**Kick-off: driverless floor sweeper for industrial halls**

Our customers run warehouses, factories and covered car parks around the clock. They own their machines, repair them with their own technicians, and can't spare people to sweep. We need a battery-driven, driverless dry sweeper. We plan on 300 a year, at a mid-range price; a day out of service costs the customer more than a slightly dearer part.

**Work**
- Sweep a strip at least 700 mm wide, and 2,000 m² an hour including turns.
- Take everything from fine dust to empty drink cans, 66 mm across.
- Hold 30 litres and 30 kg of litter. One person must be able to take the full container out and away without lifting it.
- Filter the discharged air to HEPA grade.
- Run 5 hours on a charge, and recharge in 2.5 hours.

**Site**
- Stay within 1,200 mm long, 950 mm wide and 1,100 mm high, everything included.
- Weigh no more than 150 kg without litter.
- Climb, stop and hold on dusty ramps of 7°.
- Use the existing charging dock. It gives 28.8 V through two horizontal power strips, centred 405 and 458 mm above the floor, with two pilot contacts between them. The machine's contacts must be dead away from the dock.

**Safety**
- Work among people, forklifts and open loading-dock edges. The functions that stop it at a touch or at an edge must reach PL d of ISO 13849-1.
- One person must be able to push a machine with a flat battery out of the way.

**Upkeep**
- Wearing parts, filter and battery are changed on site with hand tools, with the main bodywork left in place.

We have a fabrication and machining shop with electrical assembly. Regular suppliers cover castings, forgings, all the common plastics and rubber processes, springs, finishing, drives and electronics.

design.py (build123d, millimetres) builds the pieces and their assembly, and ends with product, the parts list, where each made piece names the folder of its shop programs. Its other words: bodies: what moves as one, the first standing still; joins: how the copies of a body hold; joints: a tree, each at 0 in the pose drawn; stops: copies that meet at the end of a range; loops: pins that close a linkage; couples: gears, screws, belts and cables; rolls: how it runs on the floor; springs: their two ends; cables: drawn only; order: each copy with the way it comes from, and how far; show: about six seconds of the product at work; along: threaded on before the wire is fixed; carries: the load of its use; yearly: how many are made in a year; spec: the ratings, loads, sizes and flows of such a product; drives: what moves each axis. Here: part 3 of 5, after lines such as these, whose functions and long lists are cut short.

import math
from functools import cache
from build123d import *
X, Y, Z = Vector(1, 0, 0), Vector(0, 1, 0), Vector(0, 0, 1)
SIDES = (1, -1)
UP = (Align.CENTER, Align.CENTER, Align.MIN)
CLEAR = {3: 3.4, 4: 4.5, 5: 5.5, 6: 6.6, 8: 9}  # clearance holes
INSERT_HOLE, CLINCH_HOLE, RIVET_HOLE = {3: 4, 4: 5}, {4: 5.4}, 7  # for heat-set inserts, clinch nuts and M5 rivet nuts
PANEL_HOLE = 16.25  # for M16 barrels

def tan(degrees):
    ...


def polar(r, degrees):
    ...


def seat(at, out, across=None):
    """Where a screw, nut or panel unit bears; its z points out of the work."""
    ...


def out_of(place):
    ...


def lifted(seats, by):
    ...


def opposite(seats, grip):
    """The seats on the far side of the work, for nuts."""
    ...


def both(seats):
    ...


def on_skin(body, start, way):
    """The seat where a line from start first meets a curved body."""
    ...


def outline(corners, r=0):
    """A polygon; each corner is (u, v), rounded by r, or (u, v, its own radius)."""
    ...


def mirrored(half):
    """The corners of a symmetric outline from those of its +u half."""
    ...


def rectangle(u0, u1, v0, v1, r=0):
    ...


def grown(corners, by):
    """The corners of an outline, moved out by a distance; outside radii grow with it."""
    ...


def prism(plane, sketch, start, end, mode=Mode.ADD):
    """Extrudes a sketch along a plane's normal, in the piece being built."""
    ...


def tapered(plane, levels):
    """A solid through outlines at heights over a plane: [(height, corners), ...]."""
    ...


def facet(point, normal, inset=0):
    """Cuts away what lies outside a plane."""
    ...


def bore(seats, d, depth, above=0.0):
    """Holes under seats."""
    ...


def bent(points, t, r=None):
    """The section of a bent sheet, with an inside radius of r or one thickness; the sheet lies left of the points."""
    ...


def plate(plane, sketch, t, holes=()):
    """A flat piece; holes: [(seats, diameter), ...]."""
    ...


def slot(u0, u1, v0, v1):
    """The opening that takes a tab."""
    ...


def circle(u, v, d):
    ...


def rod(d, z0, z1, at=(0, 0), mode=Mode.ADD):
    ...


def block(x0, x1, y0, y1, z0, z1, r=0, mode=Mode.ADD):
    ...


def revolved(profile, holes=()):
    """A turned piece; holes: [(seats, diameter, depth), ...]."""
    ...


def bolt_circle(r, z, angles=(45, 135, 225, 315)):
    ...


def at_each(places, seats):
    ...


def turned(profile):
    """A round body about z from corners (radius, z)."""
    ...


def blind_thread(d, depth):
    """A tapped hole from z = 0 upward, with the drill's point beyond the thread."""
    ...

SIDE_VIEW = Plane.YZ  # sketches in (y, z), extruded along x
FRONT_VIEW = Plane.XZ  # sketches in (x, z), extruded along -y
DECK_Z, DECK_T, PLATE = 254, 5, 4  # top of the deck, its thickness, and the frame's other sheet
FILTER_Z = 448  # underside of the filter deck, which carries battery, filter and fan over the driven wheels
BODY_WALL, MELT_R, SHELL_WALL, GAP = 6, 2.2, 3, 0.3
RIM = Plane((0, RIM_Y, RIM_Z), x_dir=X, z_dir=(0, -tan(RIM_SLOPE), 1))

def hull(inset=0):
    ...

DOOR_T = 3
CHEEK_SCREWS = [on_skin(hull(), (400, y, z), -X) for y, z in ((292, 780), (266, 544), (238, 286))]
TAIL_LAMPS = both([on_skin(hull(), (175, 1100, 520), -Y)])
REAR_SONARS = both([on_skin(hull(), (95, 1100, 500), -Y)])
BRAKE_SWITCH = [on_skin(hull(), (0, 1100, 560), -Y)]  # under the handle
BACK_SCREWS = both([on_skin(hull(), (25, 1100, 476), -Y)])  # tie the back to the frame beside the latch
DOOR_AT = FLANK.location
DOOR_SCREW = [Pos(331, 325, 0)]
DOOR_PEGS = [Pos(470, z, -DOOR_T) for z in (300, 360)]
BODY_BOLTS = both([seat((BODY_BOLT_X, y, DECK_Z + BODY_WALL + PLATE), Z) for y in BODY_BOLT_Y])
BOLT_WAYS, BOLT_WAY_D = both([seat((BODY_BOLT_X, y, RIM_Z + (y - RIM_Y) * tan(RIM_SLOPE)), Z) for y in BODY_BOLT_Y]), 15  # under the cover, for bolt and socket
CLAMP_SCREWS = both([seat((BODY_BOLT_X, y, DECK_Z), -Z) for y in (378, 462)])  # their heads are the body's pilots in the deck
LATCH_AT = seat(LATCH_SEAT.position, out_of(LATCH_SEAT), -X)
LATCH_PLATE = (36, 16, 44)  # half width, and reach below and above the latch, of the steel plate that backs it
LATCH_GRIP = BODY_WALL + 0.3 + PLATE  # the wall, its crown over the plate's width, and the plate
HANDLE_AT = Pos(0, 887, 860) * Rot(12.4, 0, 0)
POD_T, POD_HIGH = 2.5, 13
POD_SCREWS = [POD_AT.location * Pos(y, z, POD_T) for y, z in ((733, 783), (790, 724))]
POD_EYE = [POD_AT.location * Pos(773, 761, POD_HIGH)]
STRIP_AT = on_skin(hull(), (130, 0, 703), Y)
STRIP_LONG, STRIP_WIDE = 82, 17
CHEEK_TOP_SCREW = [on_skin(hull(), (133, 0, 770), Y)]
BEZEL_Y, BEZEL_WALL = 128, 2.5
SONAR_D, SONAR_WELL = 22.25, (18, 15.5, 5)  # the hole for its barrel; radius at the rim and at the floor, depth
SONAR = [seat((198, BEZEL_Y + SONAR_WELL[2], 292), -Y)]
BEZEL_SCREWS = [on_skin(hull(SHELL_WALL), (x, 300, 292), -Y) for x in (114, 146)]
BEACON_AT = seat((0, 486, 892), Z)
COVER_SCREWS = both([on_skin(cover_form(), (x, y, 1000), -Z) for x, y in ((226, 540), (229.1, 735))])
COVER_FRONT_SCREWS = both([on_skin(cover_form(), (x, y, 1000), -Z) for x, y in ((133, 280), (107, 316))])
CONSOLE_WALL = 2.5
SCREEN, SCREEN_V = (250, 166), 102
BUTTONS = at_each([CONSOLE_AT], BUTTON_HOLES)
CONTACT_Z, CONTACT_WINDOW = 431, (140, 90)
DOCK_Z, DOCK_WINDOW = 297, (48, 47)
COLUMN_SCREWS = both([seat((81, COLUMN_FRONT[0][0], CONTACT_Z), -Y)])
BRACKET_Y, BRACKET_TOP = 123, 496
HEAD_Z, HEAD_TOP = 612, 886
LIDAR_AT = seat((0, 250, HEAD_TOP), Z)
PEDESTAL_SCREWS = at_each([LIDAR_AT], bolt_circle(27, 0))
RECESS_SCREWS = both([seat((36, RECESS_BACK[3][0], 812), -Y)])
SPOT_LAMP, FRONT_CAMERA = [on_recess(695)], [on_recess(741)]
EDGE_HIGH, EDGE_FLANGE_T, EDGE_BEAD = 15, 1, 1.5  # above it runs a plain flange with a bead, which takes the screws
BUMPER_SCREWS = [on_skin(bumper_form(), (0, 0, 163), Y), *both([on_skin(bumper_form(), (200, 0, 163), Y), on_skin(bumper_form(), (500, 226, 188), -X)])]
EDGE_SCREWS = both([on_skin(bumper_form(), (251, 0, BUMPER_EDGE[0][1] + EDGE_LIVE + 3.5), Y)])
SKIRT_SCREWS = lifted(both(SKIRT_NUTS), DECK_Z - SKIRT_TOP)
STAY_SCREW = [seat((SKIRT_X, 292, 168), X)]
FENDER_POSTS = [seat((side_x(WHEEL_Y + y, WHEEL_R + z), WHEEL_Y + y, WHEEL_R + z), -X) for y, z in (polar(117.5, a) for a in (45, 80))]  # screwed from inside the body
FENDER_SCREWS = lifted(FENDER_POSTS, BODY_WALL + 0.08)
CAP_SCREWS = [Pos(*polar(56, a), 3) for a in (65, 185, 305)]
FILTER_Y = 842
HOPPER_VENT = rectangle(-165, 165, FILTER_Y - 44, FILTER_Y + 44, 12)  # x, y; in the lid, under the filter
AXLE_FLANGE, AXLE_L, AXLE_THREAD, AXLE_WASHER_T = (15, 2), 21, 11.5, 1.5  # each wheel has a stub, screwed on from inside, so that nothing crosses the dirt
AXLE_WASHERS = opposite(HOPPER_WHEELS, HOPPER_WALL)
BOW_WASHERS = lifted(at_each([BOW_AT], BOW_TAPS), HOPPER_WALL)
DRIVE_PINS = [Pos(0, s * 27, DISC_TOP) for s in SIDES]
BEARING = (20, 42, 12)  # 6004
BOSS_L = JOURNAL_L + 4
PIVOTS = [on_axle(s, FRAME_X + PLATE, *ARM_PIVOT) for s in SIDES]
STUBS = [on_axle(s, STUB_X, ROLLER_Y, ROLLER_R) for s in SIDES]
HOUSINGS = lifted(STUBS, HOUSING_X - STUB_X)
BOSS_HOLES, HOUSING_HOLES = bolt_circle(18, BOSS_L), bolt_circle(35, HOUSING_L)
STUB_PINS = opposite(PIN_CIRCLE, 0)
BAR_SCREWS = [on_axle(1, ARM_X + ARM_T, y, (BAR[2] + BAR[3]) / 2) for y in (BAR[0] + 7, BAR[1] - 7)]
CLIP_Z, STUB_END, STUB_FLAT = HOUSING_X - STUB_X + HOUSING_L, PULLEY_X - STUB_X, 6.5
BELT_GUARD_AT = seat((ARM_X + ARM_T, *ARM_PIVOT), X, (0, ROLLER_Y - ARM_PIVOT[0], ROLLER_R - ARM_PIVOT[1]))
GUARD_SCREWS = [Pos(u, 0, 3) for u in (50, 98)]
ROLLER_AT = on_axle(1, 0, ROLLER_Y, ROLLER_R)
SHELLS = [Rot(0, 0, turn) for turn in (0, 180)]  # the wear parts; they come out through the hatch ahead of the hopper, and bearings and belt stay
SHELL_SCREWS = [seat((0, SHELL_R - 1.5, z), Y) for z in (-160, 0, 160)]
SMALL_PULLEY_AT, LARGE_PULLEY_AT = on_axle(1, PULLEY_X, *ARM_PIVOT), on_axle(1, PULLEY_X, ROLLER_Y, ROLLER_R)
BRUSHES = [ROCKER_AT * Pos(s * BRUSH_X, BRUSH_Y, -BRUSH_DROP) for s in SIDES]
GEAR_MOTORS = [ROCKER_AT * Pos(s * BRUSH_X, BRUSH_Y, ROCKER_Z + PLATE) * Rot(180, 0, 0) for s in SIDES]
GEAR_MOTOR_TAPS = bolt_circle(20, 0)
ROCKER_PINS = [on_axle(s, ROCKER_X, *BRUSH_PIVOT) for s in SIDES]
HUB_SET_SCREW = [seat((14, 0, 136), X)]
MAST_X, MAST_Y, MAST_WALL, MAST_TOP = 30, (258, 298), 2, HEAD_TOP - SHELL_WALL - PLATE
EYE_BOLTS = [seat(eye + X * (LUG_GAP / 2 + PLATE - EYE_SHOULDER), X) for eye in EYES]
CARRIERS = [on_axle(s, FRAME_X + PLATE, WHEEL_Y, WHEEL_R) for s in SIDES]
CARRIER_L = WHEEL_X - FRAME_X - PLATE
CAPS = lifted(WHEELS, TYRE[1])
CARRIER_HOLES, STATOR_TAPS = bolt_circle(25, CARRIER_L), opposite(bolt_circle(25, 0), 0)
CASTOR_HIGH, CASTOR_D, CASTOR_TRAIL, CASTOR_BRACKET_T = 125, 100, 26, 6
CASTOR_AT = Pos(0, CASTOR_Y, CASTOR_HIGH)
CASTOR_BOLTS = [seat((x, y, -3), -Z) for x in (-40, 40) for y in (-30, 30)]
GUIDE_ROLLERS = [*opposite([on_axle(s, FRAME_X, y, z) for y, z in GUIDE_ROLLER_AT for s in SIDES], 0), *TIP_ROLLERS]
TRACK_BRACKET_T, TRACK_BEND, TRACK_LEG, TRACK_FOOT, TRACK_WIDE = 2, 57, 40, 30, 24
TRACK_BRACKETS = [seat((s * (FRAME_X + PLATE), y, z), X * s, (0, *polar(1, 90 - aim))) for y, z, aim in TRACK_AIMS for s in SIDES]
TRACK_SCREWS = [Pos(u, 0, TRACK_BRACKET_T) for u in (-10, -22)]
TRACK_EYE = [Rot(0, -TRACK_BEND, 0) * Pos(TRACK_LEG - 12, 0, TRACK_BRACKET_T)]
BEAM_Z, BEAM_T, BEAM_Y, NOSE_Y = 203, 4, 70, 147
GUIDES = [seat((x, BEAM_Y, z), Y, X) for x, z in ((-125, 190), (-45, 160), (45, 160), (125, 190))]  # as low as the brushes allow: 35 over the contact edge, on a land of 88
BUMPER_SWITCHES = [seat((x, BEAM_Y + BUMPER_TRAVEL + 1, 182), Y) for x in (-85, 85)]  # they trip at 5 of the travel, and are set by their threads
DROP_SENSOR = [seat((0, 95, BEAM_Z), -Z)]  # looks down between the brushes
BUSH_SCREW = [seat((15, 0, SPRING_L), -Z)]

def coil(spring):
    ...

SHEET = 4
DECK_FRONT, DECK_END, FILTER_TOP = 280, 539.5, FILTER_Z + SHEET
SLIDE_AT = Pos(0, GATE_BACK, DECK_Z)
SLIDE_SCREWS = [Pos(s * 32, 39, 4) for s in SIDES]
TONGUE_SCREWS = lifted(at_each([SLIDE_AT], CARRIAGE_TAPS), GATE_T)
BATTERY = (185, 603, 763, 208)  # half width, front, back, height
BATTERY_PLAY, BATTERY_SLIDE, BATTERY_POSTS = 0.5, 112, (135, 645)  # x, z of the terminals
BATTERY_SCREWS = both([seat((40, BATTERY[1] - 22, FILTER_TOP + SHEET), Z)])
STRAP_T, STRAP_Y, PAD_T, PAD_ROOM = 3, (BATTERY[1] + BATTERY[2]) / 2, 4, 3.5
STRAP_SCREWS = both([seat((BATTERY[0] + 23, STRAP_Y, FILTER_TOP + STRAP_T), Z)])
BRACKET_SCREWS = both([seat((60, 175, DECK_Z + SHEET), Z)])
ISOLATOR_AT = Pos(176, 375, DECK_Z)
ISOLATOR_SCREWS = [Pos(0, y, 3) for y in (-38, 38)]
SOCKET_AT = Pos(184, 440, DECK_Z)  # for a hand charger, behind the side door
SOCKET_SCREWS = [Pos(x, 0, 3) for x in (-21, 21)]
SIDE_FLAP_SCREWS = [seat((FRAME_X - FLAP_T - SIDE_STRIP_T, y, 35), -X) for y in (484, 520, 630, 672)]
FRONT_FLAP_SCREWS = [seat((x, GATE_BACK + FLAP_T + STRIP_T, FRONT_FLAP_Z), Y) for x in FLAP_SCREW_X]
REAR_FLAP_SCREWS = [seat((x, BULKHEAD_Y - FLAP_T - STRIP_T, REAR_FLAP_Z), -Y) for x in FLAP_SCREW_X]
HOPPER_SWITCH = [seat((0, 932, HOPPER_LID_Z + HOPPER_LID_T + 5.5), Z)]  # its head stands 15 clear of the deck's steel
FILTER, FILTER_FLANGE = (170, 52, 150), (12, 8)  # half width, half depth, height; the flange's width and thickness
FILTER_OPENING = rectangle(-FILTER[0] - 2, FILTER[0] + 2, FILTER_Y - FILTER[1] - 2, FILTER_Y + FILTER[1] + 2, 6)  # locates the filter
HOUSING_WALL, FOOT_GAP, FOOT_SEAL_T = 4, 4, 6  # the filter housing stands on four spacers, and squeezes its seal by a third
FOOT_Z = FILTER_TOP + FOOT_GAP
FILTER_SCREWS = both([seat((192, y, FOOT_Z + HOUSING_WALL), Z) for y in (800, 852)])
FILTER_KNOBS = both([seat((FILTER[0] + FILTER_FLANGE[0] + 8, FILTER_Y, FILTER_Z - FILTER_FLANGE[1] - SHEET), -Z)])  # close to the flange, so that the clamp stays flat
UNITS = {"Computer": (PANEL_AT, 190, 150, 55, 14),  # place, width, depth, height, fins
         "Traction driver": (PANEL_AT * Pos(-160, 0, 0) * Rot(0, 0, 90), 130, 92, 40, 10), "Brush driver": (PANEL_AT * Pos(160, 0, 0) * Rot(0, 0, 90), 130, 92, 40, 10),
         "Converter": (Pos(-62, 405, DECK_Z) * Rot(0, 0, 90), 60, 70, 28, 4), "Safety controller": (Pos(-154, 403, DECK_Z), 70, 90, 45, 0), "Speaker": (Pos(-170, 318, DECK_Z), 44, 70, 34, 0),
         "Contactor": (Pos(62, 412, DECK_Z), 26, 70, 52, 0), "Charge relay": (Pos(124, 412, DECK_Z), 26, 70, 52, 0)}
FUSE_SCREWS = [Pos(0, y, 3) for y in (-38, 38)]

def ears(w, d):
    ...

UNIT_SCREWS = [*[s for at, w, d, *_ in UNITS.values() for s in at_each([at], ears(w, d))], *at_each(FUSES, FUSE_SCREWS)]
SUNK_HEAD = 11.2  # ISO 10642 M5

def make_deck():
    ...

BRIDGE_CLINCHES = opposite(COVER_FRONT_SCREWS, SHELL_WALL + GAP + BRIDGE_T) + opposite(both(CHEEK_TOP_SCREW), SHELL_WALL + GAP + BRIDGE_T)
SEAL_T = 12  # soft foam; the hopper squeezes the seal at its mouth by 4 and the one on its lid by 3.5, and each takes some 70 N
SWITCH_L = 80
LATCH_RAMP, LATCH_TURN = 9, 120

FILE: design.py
def make_top_seal():
    return plate(Plane.XY.offset(FILTER_KNOBS[0].position.Z - SEAL_T), rectangle(-179, 179, FILTER_Y - 58, FILTER_Y + 58, 26) - HOPPER_VENT, SEAL_T)


def make_proximity_switch():
    return revolved([(0, 0), (6, 0), (6, SWITCH_L), (0, SWITCH_L)])


def rubber_stop(d, high, stud, stud_l):
    return revolved([(0, -stud_l), (stud / 2, -stud_l), (stud / 2, 0), (d / 2, 0), (0.42 * d, high), (0, high)])


def make_latch_lever():
    """As it is turned down, its ramp draws the hopper in, and its pad then holds it against the seal and the stops."""
    z = LATCH_RAMP + 1
    with BuildPart() as part:
        rod(8, -9.9, z)
        prism(FRONT_VIEW, outline([(8, 0), (8, z + 2), (-42, z + 2), (-42, LATCH_RAMP), (-6, 0)]), 40, 54)
        block(-10, 10, -75, 12, z, z + 6, 3)
        prism(SIDE_VIEW, outline([(-72, z + 6), (12, z + 6), (10, z + 14, 4), (-68, z + 20, 8)]), -2.5, 2.5)
    return part.part


def make_latch_plate():
    """It lies inside the body's wall under the latch's nut, and takes the hopper's push to the filter deck's ears."""
    (x, below, above), face = LATCH_PLATE, Plane(LATCH_AT).offset(-LATCH_GRIP)
    screws = [face.location * Pos(face.to_local_coords(s.position)) for s in lifted(BACK_SCREWS, -LATCH_GRIP)]
    return plate(face, rectangle(-x, x, -below, above, 6), PLATE, [([LATCH_AT], PANEL_HOLE), (screws, CLEAR[5])])


# ---- Filter, shaker and fan
# The filter comes out downward: with the hopper drawn, two knurled screws free its clamp
FILTER_AT = Pos(0, FILTER_Y, FILTER_Z - FILTER_FLANGE[1])
PLEAT_Z = FILTER_AT.position.Z + FILTER[2]
HOUSING_HALF, HOUSING_TOP, HOUSING_ROUND = 224, 712, 7
FOOT_LAND = 11  # flat round the opening, for the seal
FOOT_Y = [FILTER_Y + s * (FILTER[1] + 2 + FOOT_LAND) for s in (-1, 1)]
HOUSING_SIDE = [(FOOT_Y[0] - HOUSING_ROUND, FOOT_Z), (FOOT_Y[1] + HOUSING_ROUND, FOOT_Z), (910, 600), (882, HOUSING_TOP), (668, HOUSING_TOP), (668, 672),
                (FOOT_Y[0] - HOUSING_ROUND, 672, 3)]  # y, z; it reaches forward over the battery
HOUSING_CORNER = 22
FILTER_HATCH = rectangle(-199, 199, 692, 861, 8)
LID_GAP, LID_SEAL_T = 2, 3  # the lid stands on the rivet nuts' heads and a washer each
LID_Z = HOUSING_TOP + LID_GAP
LID = mirrored([(HOUSING_HALF - 6, 674, 14), (HOUSING_HALF - 6, 856, 10), (198, 876, 10)])
FAN_AT = Pos(0, 768, LID_Z + SHEET)
FAN_HIGH = 104  # to the gland of its lead
FAN_SCREWS = [Pos(x * 128, y * 70, 3) for x in SIDES for y in SIDES]
LID_NUTS = [seat((s * 208, y, HOUSING_TOP), Z, Y) for s in SIDES for y in (712, 835)]
SHAKER_Y, BEATER_T, BEATER_FLOAT = 825, 3, 6  # the shaker stands on a beater; two springs press it on the pleats with 32 N, and it floats this far each way on two pins
SHAKER_AT = Pos(0, SHAKER_Y, PLEAT_Z + BEATER_T)
SHAKER_SCREWS = [Pos(x, y, 3) for x in (-20, 20) for y in (-27, 27)]
BEATER_PINS, BEATER_PIN = [seat((s * 152, SHAKER_Y, LID_Z), -Z) for s in SIDES], (10, 50, 8, 13)  # shoulder and thread, each with its length
BEATER_EAR, BEATER_GROMMET_D = LID_Z - BEATER_PIN[1] + BEATER_FLOAT + 2, 14
BEATER_EYES = [Pos(s.position.X, SHAKER_Y, BEATER_EAR + BEATER_T) for s in BEATER_PINS]
BEATER_SPRING = dict(wire=1.2, outer=16, active_coils=7, free_length=53, fitted_length=LID_Z - BEATER_EAR - BEATER_T - 4)
SHAKER_GLAND = [Pos(-175, 765, LID_Z + SHEET)]
FOOT_SPACERS = lifted(FILTER_SCREWS, -HOUSING_WALL - FOOT_GAP)


@cache
def filter_housing_core():
    """The housing with sharp edges, smaller all round by their radius."""
    r = HOUSING_ROUND
    with BuildPart() as part:
        prism(SIDE_VIEW, outline(grown(HOUSING_SIDE, -r)), r - HOUSING_HALF, HOUSING_HALF - r)
        for (y0, z0), (y1, z1) in zip(HOUSING_SIDE[1:3], HOUSING_SIDE[2:4]):
            for s in SIDES:
                facet((s * HOUSING_HALF, y0 - HOUSING_CORNER, z0), (s, 1, (y0 - y1) / (z1 - z0)), r)
    return part.part


@cache
def filter_housing_form(inset=0):
    return offset(filter_housing_core().solid(), HOUSING_ROUND - inset, mode=Mode.PRIVATE)


def make_filter_housing():
    with BuildPart() as part:
        add(filter_housing_form())
        add(filter_housing_form(HOUSING_WALL), mode=Mode.SUBTRACT)
        prism(Plane.XY, FILTER_OPENING, FOOT_Z, FOOT_Z + HOUSING_WALL + 1, Mode.SUBTRACT)
        prism(Plane.XY, FILTER_HATCH, HOUSING_TOP - HOUSING_WALL - 1, HOUSING_TOP, Mode.SUBTRACT)
        bore(FILTER_SCREWS, CLEAR[5], HOUSING_WALL)
        bore(LID_NUTS, RIVET_HOLE, HOUSING_WALL)
    return part.part


def make_foot_seal():
    return plate(Plane.XY.offset(FILTER_TOP), rectangle(-205, 205, *FOOT_Y, 12) - FILTER_OPENING, FOOT_SEAL_T, [(FOOT_SPACERS, 10.5)])


def make_filter():
    (x, y, h), (flange, t) = FILTER, FILTER_FLANGE
    pleats = [(u, (6, h - 7)[k % 2]) for k, u in enumerate(range(10 - x, x, 10))]
    with BuildPart() as part:
        block(-x, x, -y, y, 0, h - 4, 4)
        block(-x - flange, x + flange, -y - flange, y + flange, 0, t, 8)
        block(12 - x, x - 12, 8 - y, y - 8, 0, h, mode=Mode.SUBTRACT)
        prism(FRONT_VIEW, outline([*pleats, *[(u, z + 7) for u, z in pleats[::-1]]]), 6 - y, y - 6)
    return part.part


def make_filter_clamp():
    x, y, knob = FILTER[0] + FILTER_FLANGE[0], FILTER[1] + FILTER_FLANGE[0], FILTER_KNOBS[0].position
    shape = outline(mirrored([(x, FILTER_Y - y, 8), (knob.X + 12, FILTER_Y - 14, 8), (knob.X + 12, FILTER_Y + 14, 8), (x, FILTER_Y + y, 8)])) - HOPPER_VENT
    return plate(Plane.XY.offset(knob.Z), shape, SHEET, [(FILTER_KNOBS, CLEAR[5])])


def make_beater():
    with BuildPart() as part:
        prism(FRONT_VIEW, bent(mirrored([(130, PLEAT_Z), (130, BEATER_EAR), (168, BEATER_EAR)][::-1])[::-1], BEATER_T), -SHAKER_Y - 33, -SHAKER_Y + 33)
        prism(Plane.XY, outline(mirrored([(x, SHAKER_Y + y) for x, y in ((32, -33), (60, -15), (170, -15), (170, 15), (60, 15), (32, 33))])), PLEAT_Z, LID_Z, Mode.INTERSECT)
        bore(at_each([SHAKER_AT], SHAKER_SCREWS), 4, 3 + BEATER_T)
        bore(BEATER_EYES, BEATER_GROMMET_D, BEATER_T)
    return part.part


def make_beater_spring():
    return coil(BEATER_SPRING)


def make_shaker_case():
    with BuildPart() as part:
        block(-28, 28, -33, 33, 0, 3, 4)
        block(-25, 25, -14, 14, 3, 12)
        prism(SIDE_VIEW, circle(0, 30, 44), -35, 35)
        prism(SIDE_VIEW, circle(0, 30, 8.05), 10, 35, Mode.SUBTRACT)
        bore(SHAKER_SCREWS, CLEAR[4], 3)
    return part.part


def make_shaker_weight():
    with BuildPart() as part:
        prism(SIDE_VIEW, circle(0, 30, 8), 10.1, 50)
        prism(SIDE_VIEW, circle(0, 23, 26), 36, 48)
    return part.part


def make_fan_lid():
    holes = [(at_each([FAN_AT], FAN_SCREWS), 4), (BEATER_PINS, 8.1), (LID_NUTS, CLEAR[5]), (SHAKER_GLAND, 12)]
    return plate(Plane.XY.offset(LID_Z), outline(LID) - circle(0, FAN_AT.position.Y, 140), SHEET, holes)


def make_lid_seal():
    return plate(Plane.XY.offset(LID_Z - LID_SEAL_T), outline(LID) - FILTER_HATCH, LID_SEAL_T, [(LID_NUTS, 10.5)])


def make_fan_support():
    with BuildPart() as part:
        block(-138, 138, -96, 96, 0, 3, 20)
        rod(146, 3, 12)
        rod(140, 0, 12, mode=Mode.SUBTRACT)
        prism(FRONT_VIEW, bent([(116, 3), (116, 98), (-116, 98), (-116, 3)], 3), -25, 25)
        add([turned([(111, z), (114, z), (114, z + 2.5), (111, z + 2.5)]) for z in range(11, 92, 11)])
        rod(228, 95, 98)
        rod(12, 98, FAN_HIGH)
        rod(70, 86, 95)
        rod(12, 55, 86)
        bore(FAN_SCREWS, CLEAR[4], 3)
    return part.part


def make_impeller():
    with BuildPart() as part:
        add(turned([(75, 8), (77, 8), (80, 20), (100, 26), (100, 28), (78, 22)]))
        add(turned([(0, 45), (36, 45), (40, 80), (100, 80), (100, 83), (35, 83), (35, 85.9), (6.03, 85.9), (6.03, 54.9), (0, 54.9)]))
        blade = extrude(Plane.XY.offset(27) * outline([polar(62, 0), polar(84, 22), polar(99, 42), polar(99, 44), polar(82, 24), polar(61, 3)]), 54, dir=Z, mode=Mode.PRIVATE)
        add([Rot(0, 0, k * 360 / 7) * blade for k in range(7)])
    return part.part


# ---- Battery and electronics
BOARD_PLATE_AT, BOARD_PLATE, BOARD_PLATE_T = seat((0, MAST_Y[1], 676), Y, X), (114, 106), 3  # on the mast's back, in reach under the top cover; its y points down
BOARD, BOARD_R, BOARD_T, BOARD_HIGH = (150, 100), 3, 1.6, 12
BOARD_AT = BOARD_PLATE_AT * Pos(0, -28, BOARD_HIGH)
BOARD_HOLES = [Pos(x * (BOARD[0] / 2 - 5), y * (BOARD[1] / 2 - 5), BOARD_T) for x in SIDES for y in SIDES]
STANDOFFS = lifted(at_each([BOARD_AT], BOARD_HOLES), -BOARD_T - BOARD_HIGH)
PLUG_ROWS = {-42: ["Rear right", "Start", "Sonar right", "Dock", "Docked", "Drop", "Spot lamp", "Sonar left", "Rear left"],
             -27: ["Safety", None, None, "Side right", "Tail right", "Strip right", "Beacon", "Strip left", "Tail left"],
             42: ["CAN", "Supply", None, None, None, None, "Side left", "Battery", "Computer"]}
PLUGS = {name: (14 * (k - 4), y) for y, row in PLUG_ROWS.items() for k, name in enumerate(row) if name}
ENTRY = (26, 12)  # half the window of a split grommet
ENTRIES = [BOARD_PLATE_AT * Pos(s * 62, 62, 0) for s in SIDES]
ENTRY_HOLES = [Pos(x, y, 0) for x in range(-20, 21, 8) for y in (-4, 4)]
HOOD_T, HOOD_HIGH, HOOD_FLANGE, HOOD_SEAL_T = 2.5, 58, 18, 3  # the flange stands on the clinch nuts, and squeezes its seal by a third
HOOD_NUTS = [BOARD_PLATE_AT * Pos(x * (BOARD_PLATE[0] - 8), y * 60, BOARD_PLATE_T) for x in SIDES for y in SIDES]
HOOD_AT = BOARD_PLATE_AT * Pos(0, 0, BOARD_PLATE_T + 2)
HOOD_SCREWS = lifted(HOOD_NUTS, 2 + HOOD_T)


def make_battery():
    x, y0, y1, h = BATTERY
    with BuildPart() as part:
        block(-x, x, y0, y1, FILTER_TOP, FILTER_TOP + h, 8)
        chamfer(part.edges().group_by(Axis.Z)[-1], 3)
        for s in SIDES:
            prism(FRONT_VIEW, circle(s * BATTERY_POSTS[0], BATTERY_POSTS[1], 18), -y0, 10 - y0)
        for y in (y0 + 12, y1 - 72):  # two grips, sunk in the top
            block(-55, 55, y, y + 60, FILTER_TOP + h - 34, FILTER_TOP + h, 8, Mode.SUBTRACT)
            prism(SIDE_VIEW, circle(y + 30, FILTER_TOP + h - 7, 12), -55, 55)
    return part.part


def make_battery_clamp():
    y = BATTERY[1] - BATTERY_PLAY
    with BuildPart() as part:
        prism(SIDE_VIEW, bent([(y - 32, FILTER_TOP), (y, FILTER_TOP), (y, FILTER_TOP + 28)], SHEET), -60, 60)
        bore(BATTERY_SCREWS, CLEAR[5], SHEET)
    return part.part


def make_battery_strap():
    x, z = BATTERY[0] + BATTERY_PLAY, FILTER_TOP + BATTERY[3] + PAD_ROOM
    half = [(x + 36, FILTER_TOP), (x, FILTER_TOP), (x, z)]
    with BuildPart() as part:
        prism(FRONT_VIEW, bent(mirrored(half)[::-1], STRAP_T), -STRAP_Y - 25, -STRAP_Y + 25)
        bore(STRAP_SCREWS, CLEAR[5], STRAP_T)
    return part.part


PADS = [Pos(s * 150, STRAP_Y, FILTER_TOP + BATTERY[3] + PAD_ROOM - PAD_T) for s in SIDES]


def make_battery_pad():
    return plate(Plane.XY, rectangle(-22, 22, -24, 24, 4), PAD_T)


def board_outline(inset=0, r=0):
    w, h = BOARD_PLATE
    return [(x * (w - inset), y * (h - inset), r) for x, y in ((1, 1), (-1, 1), (-1, -1), (1, -1))]


def make_board_plate():
    w, h = ENTRY
    with BuildPart() as part:
        prism(Plane(BOARD_PLATE_AT), outline(board_outline(r=4)), 0, BOARD_PLATE_T)
        for at in ENTRIES:
            prism(Plane(at), rectangle(-w, w, -h, h, 4), 0, BOARD_PLATE_T, Mode.SUBTRACT)
        bore(lifted(STANDOFFS, BOARD_PLATE_T), 4.2, BOARD_PLATE_T)
        bore(HOOD_NUTS, CLINCH_HOLE[4], BOARD_PLATE_T)
    return part.part


def make_cable_entry():
    w, h = ENTRY
    with BuildPart() as part:
        block(-w, w, -h, h, 0, BOARD_PLATE_T, 4)
        for z in (-2, BOARD_PLATE_T):
            block(-w - 2, w + 2, -h - 2, h + 2, z, z + 2, 6)
        bore(ENTRY_HOLES, 3.6, 2, BOARD_PLATE_T + 2)
    return part.part


def hood_form(out=0):
    """The room under the hood, or with its wall the outside."""
    foot = board_outline(HOOD_FLANGE - out, 12 + out)
    with BuildPart() as part:
        add(tapered(Plane.XY, [(0, foot), (HOOD_HIGH + out, grown(foot, -(HOOD_HIGH + out) * tan(3)))]))
        fillet(part.edges().group_by(Axis.Z)[-1], 6 + out)
    return part.part


def make_hood():
    with BuildPart() as part:
        add(hood_form(HOOD_T))
        prism(Plane.XY, outline(board_outline()), 0, HOOD_T)
        add(hood_form(), mode=Mode.SUBTRACT)
        bore(at_each([HOOD_AT.inverse()], HOOD_SCREWS), CLEAR[4], HOOD_T)
    return part.part


def make_hood_seal():
    shape = outline(board_outline(r=4)) - outline(board_outline(HOOD_FLANGE, 12))
    return plate(Plane(BOARD_PLATE_AT).offset(BOARD_PLATE_T), shape, HOOD_SEAL_T, [(HOOD_NUTS, 8.5)])


def cased(w, d, h, fins=0):
    """A bought electric unit with mounting ears."""
    with BuildPart() as part:
        block(-w / 2 - 13, w / 2 + 13, -d / 2, d / 2, 0, 3, 3)
        block(-w / 2, w / 2, -d / 2, d / 2, 3, h, 3)
        if fins:
            with Locations((0, 0, h)), GridLocations((w - 20) / fins, 1, fins, 1):
                Box(5, d - 24, 16, mode=Mode.SUBTRACT)
        bore(ears(w, d), CLEAR[4], 3)
    return part.part


def unit(name):
    at, *sizes = UNITS[name]
    return at * cased(*sizes)


def make_fuse():
    with BuildPart() as part:
        block(-13, 13, -45, 45, 0, 3, 3)
        block(-13, 13, -30, 30, 3, 34, 4)
        bore(FUSE_SCREWS, CLEAR[4], 3)
    return part.part


def make_isolator():
    with BuildPart() as part:
        block(-18, 14, -45, 45, 0, 3, 3)
        block(-18, 14, -30, 30, 3, 105, 4)
        prism(SIDE_VIEW, circle(0, 72, 46), 14, 18)
        prism(SIDE_VIEW, rectangle(-6, 6, 50, 94, 5), 18, 29)
        bore(ISOLATOR_SCREWS, CLEAR[4], 3)
    return part.part

def make_charge_socket():
    with BuildPart() as part:
        block(-28, 28, -14, 14, 0, 3, 3)
        block(-14, 14, -14, 14, 3, 96, 3)
        prism(SIDE_VIEW, circle(0, 74, 22), -4, 14, Mode.SUBTRACT)
        bore(SOCKET_SCREWS, CLEAR[4], 3)
    return part.part


def make_control_board():
    return plate(Plane.XY, rectangle(-BOARD[0] / 2, BOARD[0] / 2, -BOARD[1] / 2, BOARD[1] / 2, BOARD_R), BOARD_T, [(BOARD_HOLES, 3.2)])


# ---- Charging contacts and dock receiver
CONTACT_T, CARRIER_T = 6, 6
CONTACTS_AT = seat((0, BRACKET_Y, CONTACT_Z), -Y, X)
POWER_CONTACT, PILOT_CONTACT = (120, 20, 36), (56, 9, 10)  # length, height, and half the span of the two screws
POWER_CONTACTS = [CONTACTS_AT * Pos(0, s * 26.5, CARRIER_T) for s in SIDES]
PILOT_CONTACTS = [CONTACTS_AT * Pos(s * 32, 0, CARRIER_T) for s in SIDES]


def contact_taps(size):
    return [seat((s * size[2], 0, 0), -Z) for s in SIDES]


CONTACT_SCREWS = lifted(at_each(POWER_CONTACTS, contact_taps(POWER_CONTACT)) + at_each(PILOT_CONTACTS, contact_taps(PILOT_CONTACT)), CARRIER_T)
CARRIER_SCREWS = [CONTACTS_AT * seat((x * 62, z * 10.5, -SHEET), -Z) for x in SIDES for z in SIDES]  # clear of all contacts
DOCK_AT = seat((0, BRACKET_Y, DOCK_Z), -Y, X)
DOCK_TAPS = [seat((s * 16, -18, 0), -Z) for s in SIDES]
FLOOR_TAPS, FLOOR_BODY = [seat((s * 18, 17, 0), -Z) for s in SIDES], (-12, 12, 3, 20)  # the floor sensor shares the window; its body goes through the bracket
# A copper post is brazed into each power contact and passes freely through the carrier; the lug is clamped on its end, copper on copper, under a spring washer
POST_D, POST_L, POST_HOLE, POST_THREAD, LUG_T, LUG_WASHER_T = 14, 22, 8, 14, 2, 1.5
POST = [(0, 0), (POST_D / 2 - 0.5, 0), (POST_D / 2, 0.5), (POST_D / 2, POST_L), (POST_HOLE / 2 - 0.05, POST_L), (POST_HOLE / 2 - 0.05, POST_L + CONTACT_T), (0, POST_L + CONTACT_T)]
POSTS = lifted(POWER_CONTACTS, -POST_L)
CABLE_LUGS, CABLE_LUG_L = opposite(POSTS, 0), 30


def contact(size, holes=()):
    w, h, _ = size
    return plate(Plane.XY, rectangle(-w / 2, w / 2, -h / 2, h / 2, 2), CONTACT_T, [(contact_taps(size), 4), *holes])


def make_power_contact():
    return contact(POWER_CONTACT, [([Pos(0, 0, 0)], POST_HOLE)])


def make_contact_post():
    with BuildPart() as part:
        add(revolved(POST))
        add(blind_thread(6, POST_THREAD), mode=Mode.SUBTRACT)
    return part.part


def make_cable_lug():
    with BuildPart() as part:
        block(-7, 14, -7, 7, 0, LUG_T, 3)
        prism(SIDE_VIEW, circle(0, 4.5, 8), 11, CABLE_LUG_L)
        rod(6.4, 0, LUG_T, mode=Mode.SUBTRACT)
    return part.part


def make_pilot_contact():
    return contact(PILOT_CONTACT)


def make_contact_carrier():
    w, h = CONTACT_WINDOW
    return plate(Plane(CONTACTS_AT), rectangle(1.5 - w / 2, w / 2 - 1.5, 1.5 - h / 2, h / 2 - 1.5, 8.5), CARRIER_T, [(CONTACT_SCREWS, CLEAR[4]), (CARRIER_SCREWS, 3), (POWER_CONTACTS, POST_D + 0.5)])


def make_column_bracket():
    with BuildPart() as part:
        prism(SIDE_VIEW, bent([(BRACKET_Y, BRACKET_TOP), (BRACKET_Y, DECK_Z), (188, DECK_Z)], SHEET), -89, 89)
        prism(FRONT_VIEW, rectangle(-54, 54, CONTACT_Z - 39, CONTACT_Z + 39, 5), -BRACKET_Y - SHEET, -BRACKET_Y, Mode.SUBTRACT)
        bore(BRACKET_SCREWS, CLEAR[5], SHEET)
        bore(CARRIER_SCREWS, CLEAR[3], SHEET)
        bore(lifted(at_each([DOCK_AT], DOCK_TAPS + FLOOR_TAPS), SHEET), CLEAR[4], SHEET)
        bore([DOCK_AT * Pos(0, -11, 0)], 12, SHEET)
        prism(Plane(DOCK_AT), slot(*FLOOR_BODY), -SHEET, 0, Mode.SUBTRACT)
        bore(COLUMN_SCREWS, 4, 14)
    return part.part


def make_dock_receiver():
    w, h = DOCK_WINDOW[0] / 2 - 0.5, DOCK_WINDOW[1] / 2 - 0.5
    with BuildPart() as part:
        prism(SIDE_VIEW, outline([(-h, 0), (0, 0), (0, 1), (1.5 - h, 8), (-h, 8)]), -w, w)
        bore(DOCK_TAPS, 4, 5)
    return part.part


def make_floor_sensor():
    """Its face leans 17 degrees down, so it looks over the bumper at the floor 1300 ahead of the castor."""
    w, h = DOCK_WINDOW[0] / 2 - 0.5, DOCK_WINDOW[1] / 2 - 0.5
    with BuildPart() as part:
        prism(SIDE_VIEW, outline([(0.5, 0), (h, 0), (h, 9), (h - 1.5, 9), (0.5, 2.5)]), -w, w)
        block(*FLOOR_BODY, -28, 0)
        bore(FLOOR_TAPS, 4, 5)
    return part.part


# ---- Cover brackets
COVER_BRACKET_T = 2


def under_cover(screw):
    """The frame on the body's rim under one of the cover's side screws; its x points outboard."""
    p, n = screw.position, out_of(screw)
    return Plane(p - RIM.z_dir * RIM.to_local_coords(p).Z, x_dir=n - RIM.z_dir * n.dot(RIM.z_dir), z_dir=RIM.z_dir).location


COVER_BRACKETS = [under_cover(s) for s in COVER_SCREWS]
COVER_BRACKET_FOOT = [Pos(-28.5, 0, COVER_BRACKET_T)]
COVER_BRACKET_TAP = [COVER_BRACKETS[0].inverse() * COVER_SCREWS[0]]
COVER_CLINCHES = at_each(COVER_BRACKETS, opposite(COVER_BRACKET_TAP, SHELL_WALL + GAP + COVER_BRACKET_T))


def make_cover_bracket():
    n = out_of(COVER_BRACKET_TAP[0])
    p, way = COVER_BRACKET_TAP[0].position - n * (SHELL_WALL + GAP), Vector(n.Z, 0, -n.X)
    top, tip = p - way * 17, p + way * 9
    with BuildPart() as part:
        prism(FRONT_VIEW, bent([(tip.X, tip.Z), (top.X, top.Z), (top.X, COVER_BRACKET_T), (-36, COVER_BRACKET_T)], COVER_BRACKET_T), -10, 10)
        bore(COVER_BRACKET_TAP, CLINCH_HOLE[4], 8)
        bore(COVER_BRACKET_FOOT, CLEAR[3], COVER_BRACKET_T)
    return part.part


# ---- Lidar, lamps and controls
LIDAR_D, LIDAR_TOP, PEDESTAL_H, PEDESTAL_FLOOR, SPIGOT_H = 95, 990 - HEAD_TOP, 8, 12, 10
PEDESTAL = [(10, 0), (49.5, 0), (49.5, PEDESTAL_H - 1), (48.5, PEDESTAL_H), (37.95, PEDESTAL_H), (37.95, PEDESTAL_H + SPIGOT_H - 1), (37, PEDESTAL_H + SPIGOT_H),
            (32.5, PEDESTAL_H + SPIGOT_H), (32.5, PEDESTAL_FLOOR), (10, PEDESTAL_FLOOR)]
PEDESTAL_HOLES = bolt_circle(27, PEDESTAL_FLOOR)
LIDAR_PIN, LIDAR_PIN_FIT = [Pos(*polar(42.75, 30), PEDESTAL_H)], 2.98  # sets the lidar's heading
LIDAR_SET_SCREWS = [seat((*polar(46, a), PEDESTAL_H + 5), (*polar(1, a), 0)) for a in (-30, 90, 210)]


def make_pedestal():
    return revolved(PEDESTAL, [(PEDESTAL_HOLES, CLEAR[4], PEDESTAL_FLOOR), (LIDAR_PIN, LIDAR_PIN_FIT, PEDESTAL_H)])


def make_lidar_base():
    r, z = LIDAR_D / 2, PEDESTAL_H
    ribs = [c for k in (12, 16) for c in ((r, z + k), (r - 1, z + k), (r - 1, z + k + 1.5), (r, z + k + 1.5))]
    return revolved([(38, z), (r, z), *ribs, (r, 29), (0, 29), (0, z + SPIGOT_H + 0.5), (38, z + SPIGOT_H + 0.5)], [(lifted(LIDAR_SET_SCREWS, 2), 5, 11), (opposite(LIDAR_PIN, 0), 3.05, 6)])


def make_lidar_window():
    return revolved([(0, 29), (LIDAR_D / 2, 29), (LIDAR_D / 2 - 1, LIDAR_TOP - 10), (0, LIDAR_TOP - 10)])


def make_lidar_cap():
    return revolved([(0, LIDAR_TOP - 10), (LIDAR_D / 2 - 1, LIDAR_TOP - 10), (LIDAR_D / 2 - 1.5, LIDAR_TOP, 1), (0, LIDAR_TOP)])


def panel_unit(d, depth, face):
    """A lamp, button or sensor: its threaded barrel goes through the panel at z = 0; face: the profile in front."""
    return revolved([(0, -depth), (d / 2, -depth), (d / 2, 0), *face, (0, face[-1][1])])


def make_beacon():
    with BuildPart() as part:
        add(panel_unit(22, 20, [(34, 0), (34, 34), (23, 45)]))
        with PolarLocations(34, 24):
            Box(5, 3, 12, align=UP, mode=Mode.SUBTRACT)
    return part.part


def make_light_strip():
    with BuildPart() as part:
        block(-STRIP_WIDE / 2, STRIP_WIDE / 2, -STRIP_LONG / 2, STRIP_LONG / 2, 0, 2, 8)
        block(-5, 5, -32, 32, -9, 0, 4.5)
    return part.part


STRIPS = [seat(s.position + out_of(s) * 0.15, out_of(s), X) for s in both([STRIP_AT])]


def make_screen():
    w, d = SCREEN[0] / 2, SCREEN[1] / 2
    with BuildPart() as part:
        block(-w, w, -d, d, 0, 1.5, 4)
        block(12 - w, w - 12, 12 - d, d - 12, 1.2, 1.5, 1, Mode.SUBTRACT)
        block(7 - w, w - 7, 9 - d, d - 9, -14, 0, 3)
    return part.part


PANEL_UNITS = {  # seats, thread, barrel length, grip, profile in front, nut diameter
    "Spot lamp": (SPOT_LAMP, 40, 32, 2.5, [(24, 0), (24, 1.5), (21, 2.5)], 49),
    "Camera": (FRONT_CAMERA, 12, 20, 2.5, [(8, 0), (8, 3), (5, 4)], 17),
    "Sonar": (both(SONAR), 22, 22, BEZEL_WALL, [(14.5, 0), (14.5, 1), (12, 2)], 29),
    "Rear sonar": (lifted(REAR_SONARS, 0.02), 22, 22, BODY_WALL + 0.15, [(14.5, 0), (14.5, 1), (12, 2)], 29),
    "Drop sensor": (DROP_SENSOR, 10, 9, BEAM_T, [(6.5, 0), (6.5, 1)], 14),
    "Track sensor": (at_each(TRACK_BRACKETS, TRACK_EYE), 12, 12, TRACK_BRACKET_T, [(8, 0), (8, 6)], 17),
    "Brake switch": (lifted(BRAKE_SWITCH, 0.02), 16, 20, BODY_WALL + 0.15, [(10, 0), (10, 2), (7, 3)], 22),
    "Side sensor": (both(POD_EYE), 10, 9, POD_T, [(6.5, 0), (6.5, 1)], 14),
    "Tail lamp": (TAIL_LAMPS, 16, 14, BODY_WALL + 0.7, [(11, 0), (11, 2), (7, 5)], 22),
    "Latch": ([LATCH_AT], 16, 16, LATCH_GRIP, [(12, 0), (12, LATCH_RAMP + 0.9), (4.05, LATCH_RAMP + 0.9), (4.05, -10)], 22),
    "Stop button": (BUTTONS[:1], 22, 48, CONSOLE_WALL, [(14, 0), (14, 3), (9, 3), (9, 6), (15, 6), (15, 9), (10, 12)], 29),
    "Button": (BUTTONS[1:], 22, 34, CONSOLE_WALL, [(13, 0), (13, 2), (10, 3)], 29),
    "Beacon": ([BEACON_AT], 22, 20, SHELL_WALL, None, 29)}


def panel_fit(name):
    seats, d, depth, _, face, _ = PANEL_UNITS[name]
    unit = panel_unit(d, depth, face) if face else make_beacon()
    return [s * unit for s in seats]


def panel_nuts(name):
    seats, d, _, grip, _, outside = PANEL_UNITS[name]
    nut = revolved([(d / 2, 0), (outside / 2, 0), (outside / 2, 4), (d / 2, 4)])
    return [s * nut for s in opposite(seats, grip)]


# ---- Holes that are drilled in the formed and rotomoulded shells
HANDLE_SCREWS = both([on_skin(hull(BODY_WALL), (HANDLE_AT * Pos(*at)).position, way) for at, way in (((0, -135, -22), X), ((35, -100, 0), Y), ((0, -104, -160), X))])
HANDLE_NUTS = lifted(HANDLE_SCREWS, 0.04 - BODY_WALL - GAP)
POD_WAYS = both([on_skin(hull(), (400, POD_EYE[0].position.Y, POD_EYE[0].position.Z), -X)])
BODY_INSERTS = lifted(both(CHEEK_SCREWS), -SHELL_WALL - GAP) + lifted(at_each(COVER_BRACKETS, COVER_BRACKET_FOOT), -COVER_BRACKET_T)
DOOR_INSERT, POD_INSERTS = lifted(at_each([DOOR_AT], DOOR_SCREW), -DOOR_T), lifted(both(POD_SCREWS), -POD_T)
BODY_HOLES = [(BODY_INSERTS, INSERT_HOLE[3]), (DOOR_INSERT, INSERT_HOLE[4]), (lifted(BODY_BOLTS, -PLATE) + HANDLE_SCREWS + BACK_SCREWS, CLEAR[5]), (opposite(both(FENDER_POSTS), 0), CLEAR[3]),
              ([*TAIL_LAMPS, *BRAKE_SWITCH, LATCH_AT], PANEL_HOLE), (REAR_SONARS, SONAR_D), (CLAMP_SCREWS, CLEAR[4]), (BOLT_WAYS, BOLT_WAY_D), (POD_WAYS, 10), (at_each([DOOR_AT], DOOR_PEGS), 4.2)]
HANDLE_HOLES = [(HANDLE_NUTS, RIVET_HOLE), (POD_INSERTS, INSERT_HOLE[3])]
HANDLE_WAYS = lifted(both(POD_EYE), -POD_HIGH)
CHEEK_HOLES = [(CHEEK_SCREWS, CLEAR[3]), (CHEEK_TOP_SCREW, CLEAR[4]), (BEZEL_SCREWS, CLEAR[3])]
COVER_HOLES = [(COVER_SCREWS + COVER_FRONT_SCREWS, CLEAR[4]), ([BEACON_AT], 22.25)]

# ---- Standard parts
HEADS = {"ISO7380": {3: (5.7, 1.65), 4: (7.6, 2.2), 5: (9.5, 2.75), 6: (10.5, 3.3), 8: (14, 4.4)}, "ISO4762": {3: (5.5, 3), 4: (7, 4), 8: (13, 8)},
         "TAPPING": {2.9: (5.5, 2.41)}}  # diameter and height
HEX_HEADS = {"DIN6921": {5: (11.8, 5.4)}, "ISO4017": {4: (7, 2.8)}}  # diameter of the bearing face, and height
NUTS = {4: (7, 5), 5: (8, 6.2), 6: (10, 7), 8: (13, 9.2), 12: (18, 6)}  # across flats, height
CLINCH_NUTS = {4: (7.9, 2)}  # diameter and height
WINGS = {5: (26, 13, 11), 8: (39, 20, 16)}  # DIN 316: span, height, boss


@cache
def standard(code):
    kind, size = code.split()
    d, length = [*map(float, size.lstrip("M").split("x")), 0][:2]
    with BuildPart() as part:
        if kind in HEADS:
            across, high = HEADS[kind][d]
            crown = [(across / 2, high)] if kind == "ISO4762" else [(across / 2, 0.2 * high), (0.42 * across, 0.6 * high), (0.25 * across, high)]
            tip = [(0.1 * d, -length), (d / 2, 0.8 * d - length)] if kind == "TAPPING" else [(0.39 * d, -length), (d / 2, 0.11 * d - length)]
            add(turned([(0, -length), *tip, (d / 2, 0), (across / 2, 0), *crown, (0, high)]))
            prism(Plane.XY, outline([polar(0.35 * d, a) for a in range(0, 360, 60)]), 0.45 * high, high, Mode.SUBTRACT)
        elif kind in HEX_HEADS:
            across, high = HEX_HEADS[kind][d]
            add(turned([(0, -length), (0.39 * d, -length), (d / 2, 0.11 * d - length), (d / 2, 0), (across / 2, 0), (across / 2, 1), (0.7 * d, 0.4 * d), (0, 0.4 * d)]))
            prism(Plane.XY, outline([polar(NUTS[d][0] / math.sqrt(3), a) for a in range(0, 360, 60)]), 0.3, high)
        elif kind in ("ISO7040", "ISO4035"):
            prism(Plane.XY, outline([polar(NUTS[d][0] / math.sqrt(3), a) for a in range(0, 360, 60)]), 0, NUTS[d][1] * (1 if kind == "ISO4035" else 0.75))
            rod(0.9 * NUTS[d][0], 0, NUTS[d][1])
            rod(d, 0, NUTS[d][1], mode=Mode.SUBTRACT)
        elif kind == "ISO10642":
            add(turned([(0, -length), (0.39 * d, -length), (d / 2, 0.11 * d - length), (d / 2, (d - SUNK_HEAD) / 2), (SUNK_HEAD / 2, 0), (0, 0)]))
            prism(Plane.XY, outline([polar(0.35 * d, a) for a in range(0, 360, 60)]), -0.4 * d, 0, Mode.SUBTRACT)
        elif kind == "STANDOFF":
            add(ring(d, 4.2, 0, length))
        elif kind == "INSERT":
            add(ring(d, INSERT_HOLE[d], -length, 0))
        elif kind == "CLINCH":
            across, high = CLINCH_NUTS[d]
            add([ring(d, across, 0, high), ring(d, CLINCH_HOLE[d], -0.9, 0)])
        elif kind == "ISO7089":
            add(ring(d + 0.3, 2 * d, 0, d / 5))
        else:
            rod(d, *((0, length) if kind == "ISO2338" else (-length, 0)))
    return part.part


def ring(inside, outside, z0, z1):
    return revolved([(inside / 2, z0), (outside / 2, z0), (outside / 2, z1), (inside / 2, z1)])


def shoulder_screw(d, length, thread, thread_l):
    """ISO 7379; the shoulder's end lies on z = 0."""
    with BuildPart() as part:
        add(turned([(0, -thread_l), (thread / 2, -thread_l), (thread / 2, 0), (d / 2, 0), (d / 2, length), (0.8 * d, length), (0.8 * d, length + 0.7 * d), (0, length + 0.7 * d)]))
        prism(Plane.XY, outline([polar(0.29 * d, a) for a in range(0, 360, 60)]), length + 0.3 * d, length + d, Mode.SUBTRACT)
    return part.part


def wing_screw(d, length):
    span, high, boss = WINGS[d]
    with BuildPart() as part:
        add(turned([(0, -length), (d / 2, -length), (d / 2, 0), (boss / 2, 0), (0.4 * boss, high / 2), (0, high / 2)]))
        prism(FRONT_VIEW, outline(mirrored([(0.38 * boss, 2), (span / 2, 0.7 * high), (0.42 * span, high), (boss / 4, 0.45 * high)])), -0.25 * d, 0.25 * d)
    return part.part


def knurled_screw(length):
    """DIN 653 M5; the knurl is left out"""
    return revolved([(0, -length), (2.5, -length), (2.5, 0), (10, 0), (10, 4, 0.6), (0, 4)])


def make_door_screw():
    """DIN 921 M4; a coin turns it."""
    with BuildPart() as part:
        add(turned([(0, -8), (2, -8), (2, 0), (6, 0), (6, 1.4), (0, 2.25)]))
        block(-7, 7, -0.6, 0.6, 0.9, 3, mode=Mode.SUBTRACT)
    return part.part


def rivet_nut(head, high):
    """M5, for a wall of 3 to 5.5; the collar that it folds behind the wall is left out"""
    return revolved([(2.8, high), (head / 2, high), (head / 2, 0), (RIVET_HOLE / 2, 0), (RIVET_HOLE / 2, -14.5), (2.5, -14.5), (2.5, -9), (2.8, -9)])


# Machine screws that have no lock nut go in with medium threadlocker, which isn't listed as a join
FASTENERS = {
    "Castor bolt": ("ISO7380 M8x20", at_each([CASTOR_AT], CASTOR_BOLTS)),
    "Castor nut": ("ISO7040 M8", opposite(at_each([CASTOR_AT], CASTOR_BOLTS), 3 + CASTOR_BRACKET_T)),
    "Wheel screw": ("ISO7380 M6x50", opposite(at_each(CARRIERS, CARRIER_HOLES), CARRIER_L + PLATE)),
    "Cap screw": ("ISO4762 M3x8", at_each(CAPS, CAP_SCREWS)),
    "Flap screw": ("ISO7380 M4x10", both(SIDE_FLAP_SCREWS) + REAR_FLAP_SCREWS),
    "Gate screw": ("ISO7380 M4x8", FRONT_FLAP_SCREWS),
    "Tongue screw": ("ISO7380 M4x10", TONGUE_SCREWS),
    "Slide screw": ("ISO4762 M4x8", at_each([SLIDE_AT], SLIDE_SCREWS)),
    "Track screw": ("ISO7380 M4x6", at_each(TRACK_BRACKETS, TRACK_SCREWS)),
    "Boss screw": ("ISO7380 M5x30", at_each(PIVOTS, BOSS_HOLES)),
    "Boss nut": ("ISO7040 M5", opposite(at_each(PIVOTS[1:], BOSS_HOLES), BOSS_L + PLATE)),
    "Bar screw": ("ISO7380 M6x16", both(BAR_SCREWS)),
    "Housing screw": ("DIN6921 M5x10", at_each(HOUSINGS, HOUSING_HOLES)),
    "Stub pin": ("ISO2338 6x20", lifted(at_each(STUBS, STUB_PINS), -10)),
    "Roller screw": ("ISO4762 M8x80", lifted(STUBS[1:], STUB_END)),
    "Shell screw": ("ISO7380 M5x16", at_each([ROLLER_AT], at_each(SHELLS, SHELL_SCREWS))),
    "Small pulley screw": ("ISO4026 M4x5", [SMALL_PULLEY_AT * seat((8.5, 0, 4), X)]),
    "Large pulley screw": ("ISO4026 M6x16", [LARGE_PULLEY_AT * seat((STUB_FLAT + 16, 0, 4), X)]),
    "Guard screw": ("ISO7380 M5x8", at_each([BELT_GUARD_AT], GUARD_SCREWS)),
    "Rocker nut": ("ISO7040 M8", opposite(ROCKER_PINS, PLATE)),
    "Gear motor screw": ("ISO7380 M5x12", lifted(at_each(GEAR_MOTORS, GEAR_MOTOR_TAPS), PLATE)),
    "Hub screw": ("ISO4026 M5x8", lifted(at_each(BRUSHES, HUB_SET_SCREW), -1)),
    "Drive pin": ("ISO2338 6x12", lifted(at_each(BRUSHES, DRIVE_PINS), -6)),
    "Eye nut": ("ISO7040 M5", opposite(EYE_BOLTS, 0)),
    "Bush screw": ("ISO7380 M4x12", at_each(GUIDES, BUSH_SCREW)),
    "Guide nut": ("ISO7040 M6", opposite(GUIDES, BEAM_T)),
    "Switch nut": ("ISO4035 M12x1", [*[seat((s.position.X, NOSE_Y, s.position.Z), -Y) for s in BUMPER_SWITCHES], *[seat((*tuple(s.position)[:2], FILTER_TOP), Z) for s in HOPPER_SWITCH]]),
    "Axle screw": ("ISO7380 M6x16", lifted(AXLE_WASHERS, AXLE_WASHER_T)),
    "Bow screw": ("ISO7380 M6x16", lifted(BOW_WASHERS, 1.6)),
    "Roller pin nut": ("ISO7040 M8", opposite(GUIDE_ROLLERS, PLATE)),
    "Filter box screw": ("DIN6921 M5x12", FILTER_SCREWS),
    "Shaker screw": ("ISO7380 M4x6", at_each([SHAKER_AT], SHAKER_SCREWS)),
    "Beater washer": ("ISO7089 M10", lifted(BEATER_EYES, 2)),
    "Beater nut": ("ISO7040 M8", opposite(BEATER_PINS, SHEET)),
    "Fan screw": ("ISO7380 M4x8", at_each([FAN_AT], FAN_SCREWS)),
    "Lid washer": ("ISO7089 M5", lifted(LID_NUTS, 1)),
    "Strap screw": ("ISO7380 M5x8", STRAP_SCREWS),
    "Battery screw": ("DIN6921 M5x8", BATTERY_SCREWS),
    "Unit screw": ("ISO7380 M4x8", [s for s in UNIT_SCREWS if out_of(s).Z > 0.5]),
    "Panel screw": ("ISO7380 M4x6", [s for s in UNIT_SCREWS if out_of(s).Z < 0.5]),
    "Socket screw": ("ISO4762 M4x8", at_each([SOCKET_AT], SOCKET_SCREWS)),
    "Isolator screw": ("ISO4017 M4x8", at_each([ISOLATOR_AT], ISOLATOR_SCREWS)),
    "Standoff": ("STANDOFF M3x12", STANDOFFS),
    "Board screw": ("ISO7380 M3x8", at_each([BOARD_AT], BOARD_HOLES)),
    "Hood nut": ("CLINCH M4", HOOD_NUTS),
    "Hood screw": ("ISO7380 M4x8", HOOD_SCREWS),
    "Contact screw": ("ISO7380 M4x12", CONTACT_SCREWS),
    "Carrier screw": ("ISO7380 M3x10", CARRIER_SCREWS),
    "Lug screw": ("ISO7380 M6x16", lifted(CABLE_LUGS, LUG_T + LUG_WASHER_T)),
    "Dock screw": ("ISO7380 M4x8", lifted(at_each([DOCK_AT], DOCK_TAPS + FLOOR_TAPS), SHEET)),
    "Bracket screw": ("DIN6921 M5x10", BRACKET_SCREWS),
    "Column screw": ("ISO7380 M4x14", COLUMN_SCREWS),
    "Body insert": ("INSERT M3x6", BODY_INSERTS),
    "Door insert": ("INSERT M4x6", DOOR_INSERT),
    "Pod insert": ("INSERT M3x3", POD_INSERTS),
    "Handle screw": ("ISO7380 M5x20", lifted(HANDLE_SCREWS, 0.08)),
    "Fender screw": ("TAPPING 2.9x13", both(FENDER_SCREWS)),
    "Pod screw": ("ISO7380 M3x6", both(POD_SCREWS)),
    "Foot screw": ("ISO7380 M3x8", at_each(COVER_BRACKETS, COVER_BRACKET_FOOT)),
    "Body bolt": ("DIN6921 M5x16", BODY_BOLTS),
    "Clamp screw": ("ISO4762 M4x10", CLAMP_SCREWS),
    "Back screw": ("ISO7380 M5x16", lifted(BACK_SCREWS, 0.02)),
    "Skirt screw": ("ISO10642 M5x20", SKIRT_SCREWS),
    "Stay screw": ("ISO7380 M4x8", both(STAY_SCREW)),
    "Bumper screw": ("ISO7380 M4x8", BUMPER_SCREWS),
    "Edge screw": ("TAPPING 2.9x6.5", lifted(EDGE_SCREWS, EDGE_FLANGE_T)),
    "Bezel screw": ("TAPPING 2.9x9.5", both(BEZEL_SCREWS)),
    "Cheek screw": ("ISO7380 M3x8", both(CHEEK_SCREWS)),
    "Cover clinch nut": ("CLINCH M4", COVER_CLINCHES + BRIDGE_CLINCHES),
    "Cheek top screw": ("ISO7380 M4x8", both(CHEEK_TOP_SCREW)),
    "Cover screw": ("ISO7380 M4x8", COVER_SCREWS + COVER_FRONT_SCREWS),
    "Recess screw": ("ISO7380 M4x8", RECESS_SCREWS),
    "Pedestal screw": ("ISO4762 M4x20", lifted(PEDESTAL_SCREWS, PEDESTAL_FLOOR)),
    "Lidar pin": ("ISO2338 3x12", lifted(at_each([LIDAR_AT], LIDAR_PIN), -PEDESTAL_H)),
    "Lidar screw": ("ISO4026 M5x8", lifted(at_each([LIDAR_AT], LIDAR_SET_SCREWS), -0.05))}


def fit(name):
    code, seats = FASTENERS[name]
    return copies(seats, standard(code))


def copies(places, part):
    return [place * part for place in places]


if __name__ == "__main__":
    here, across = Pos(0, 0, 0), lambda x: Pos(-x, 0, 0)
    bore_d, outside_d, width = BEARING
    assembly = Compound(children=[
        make_deck(),  # Deck-1
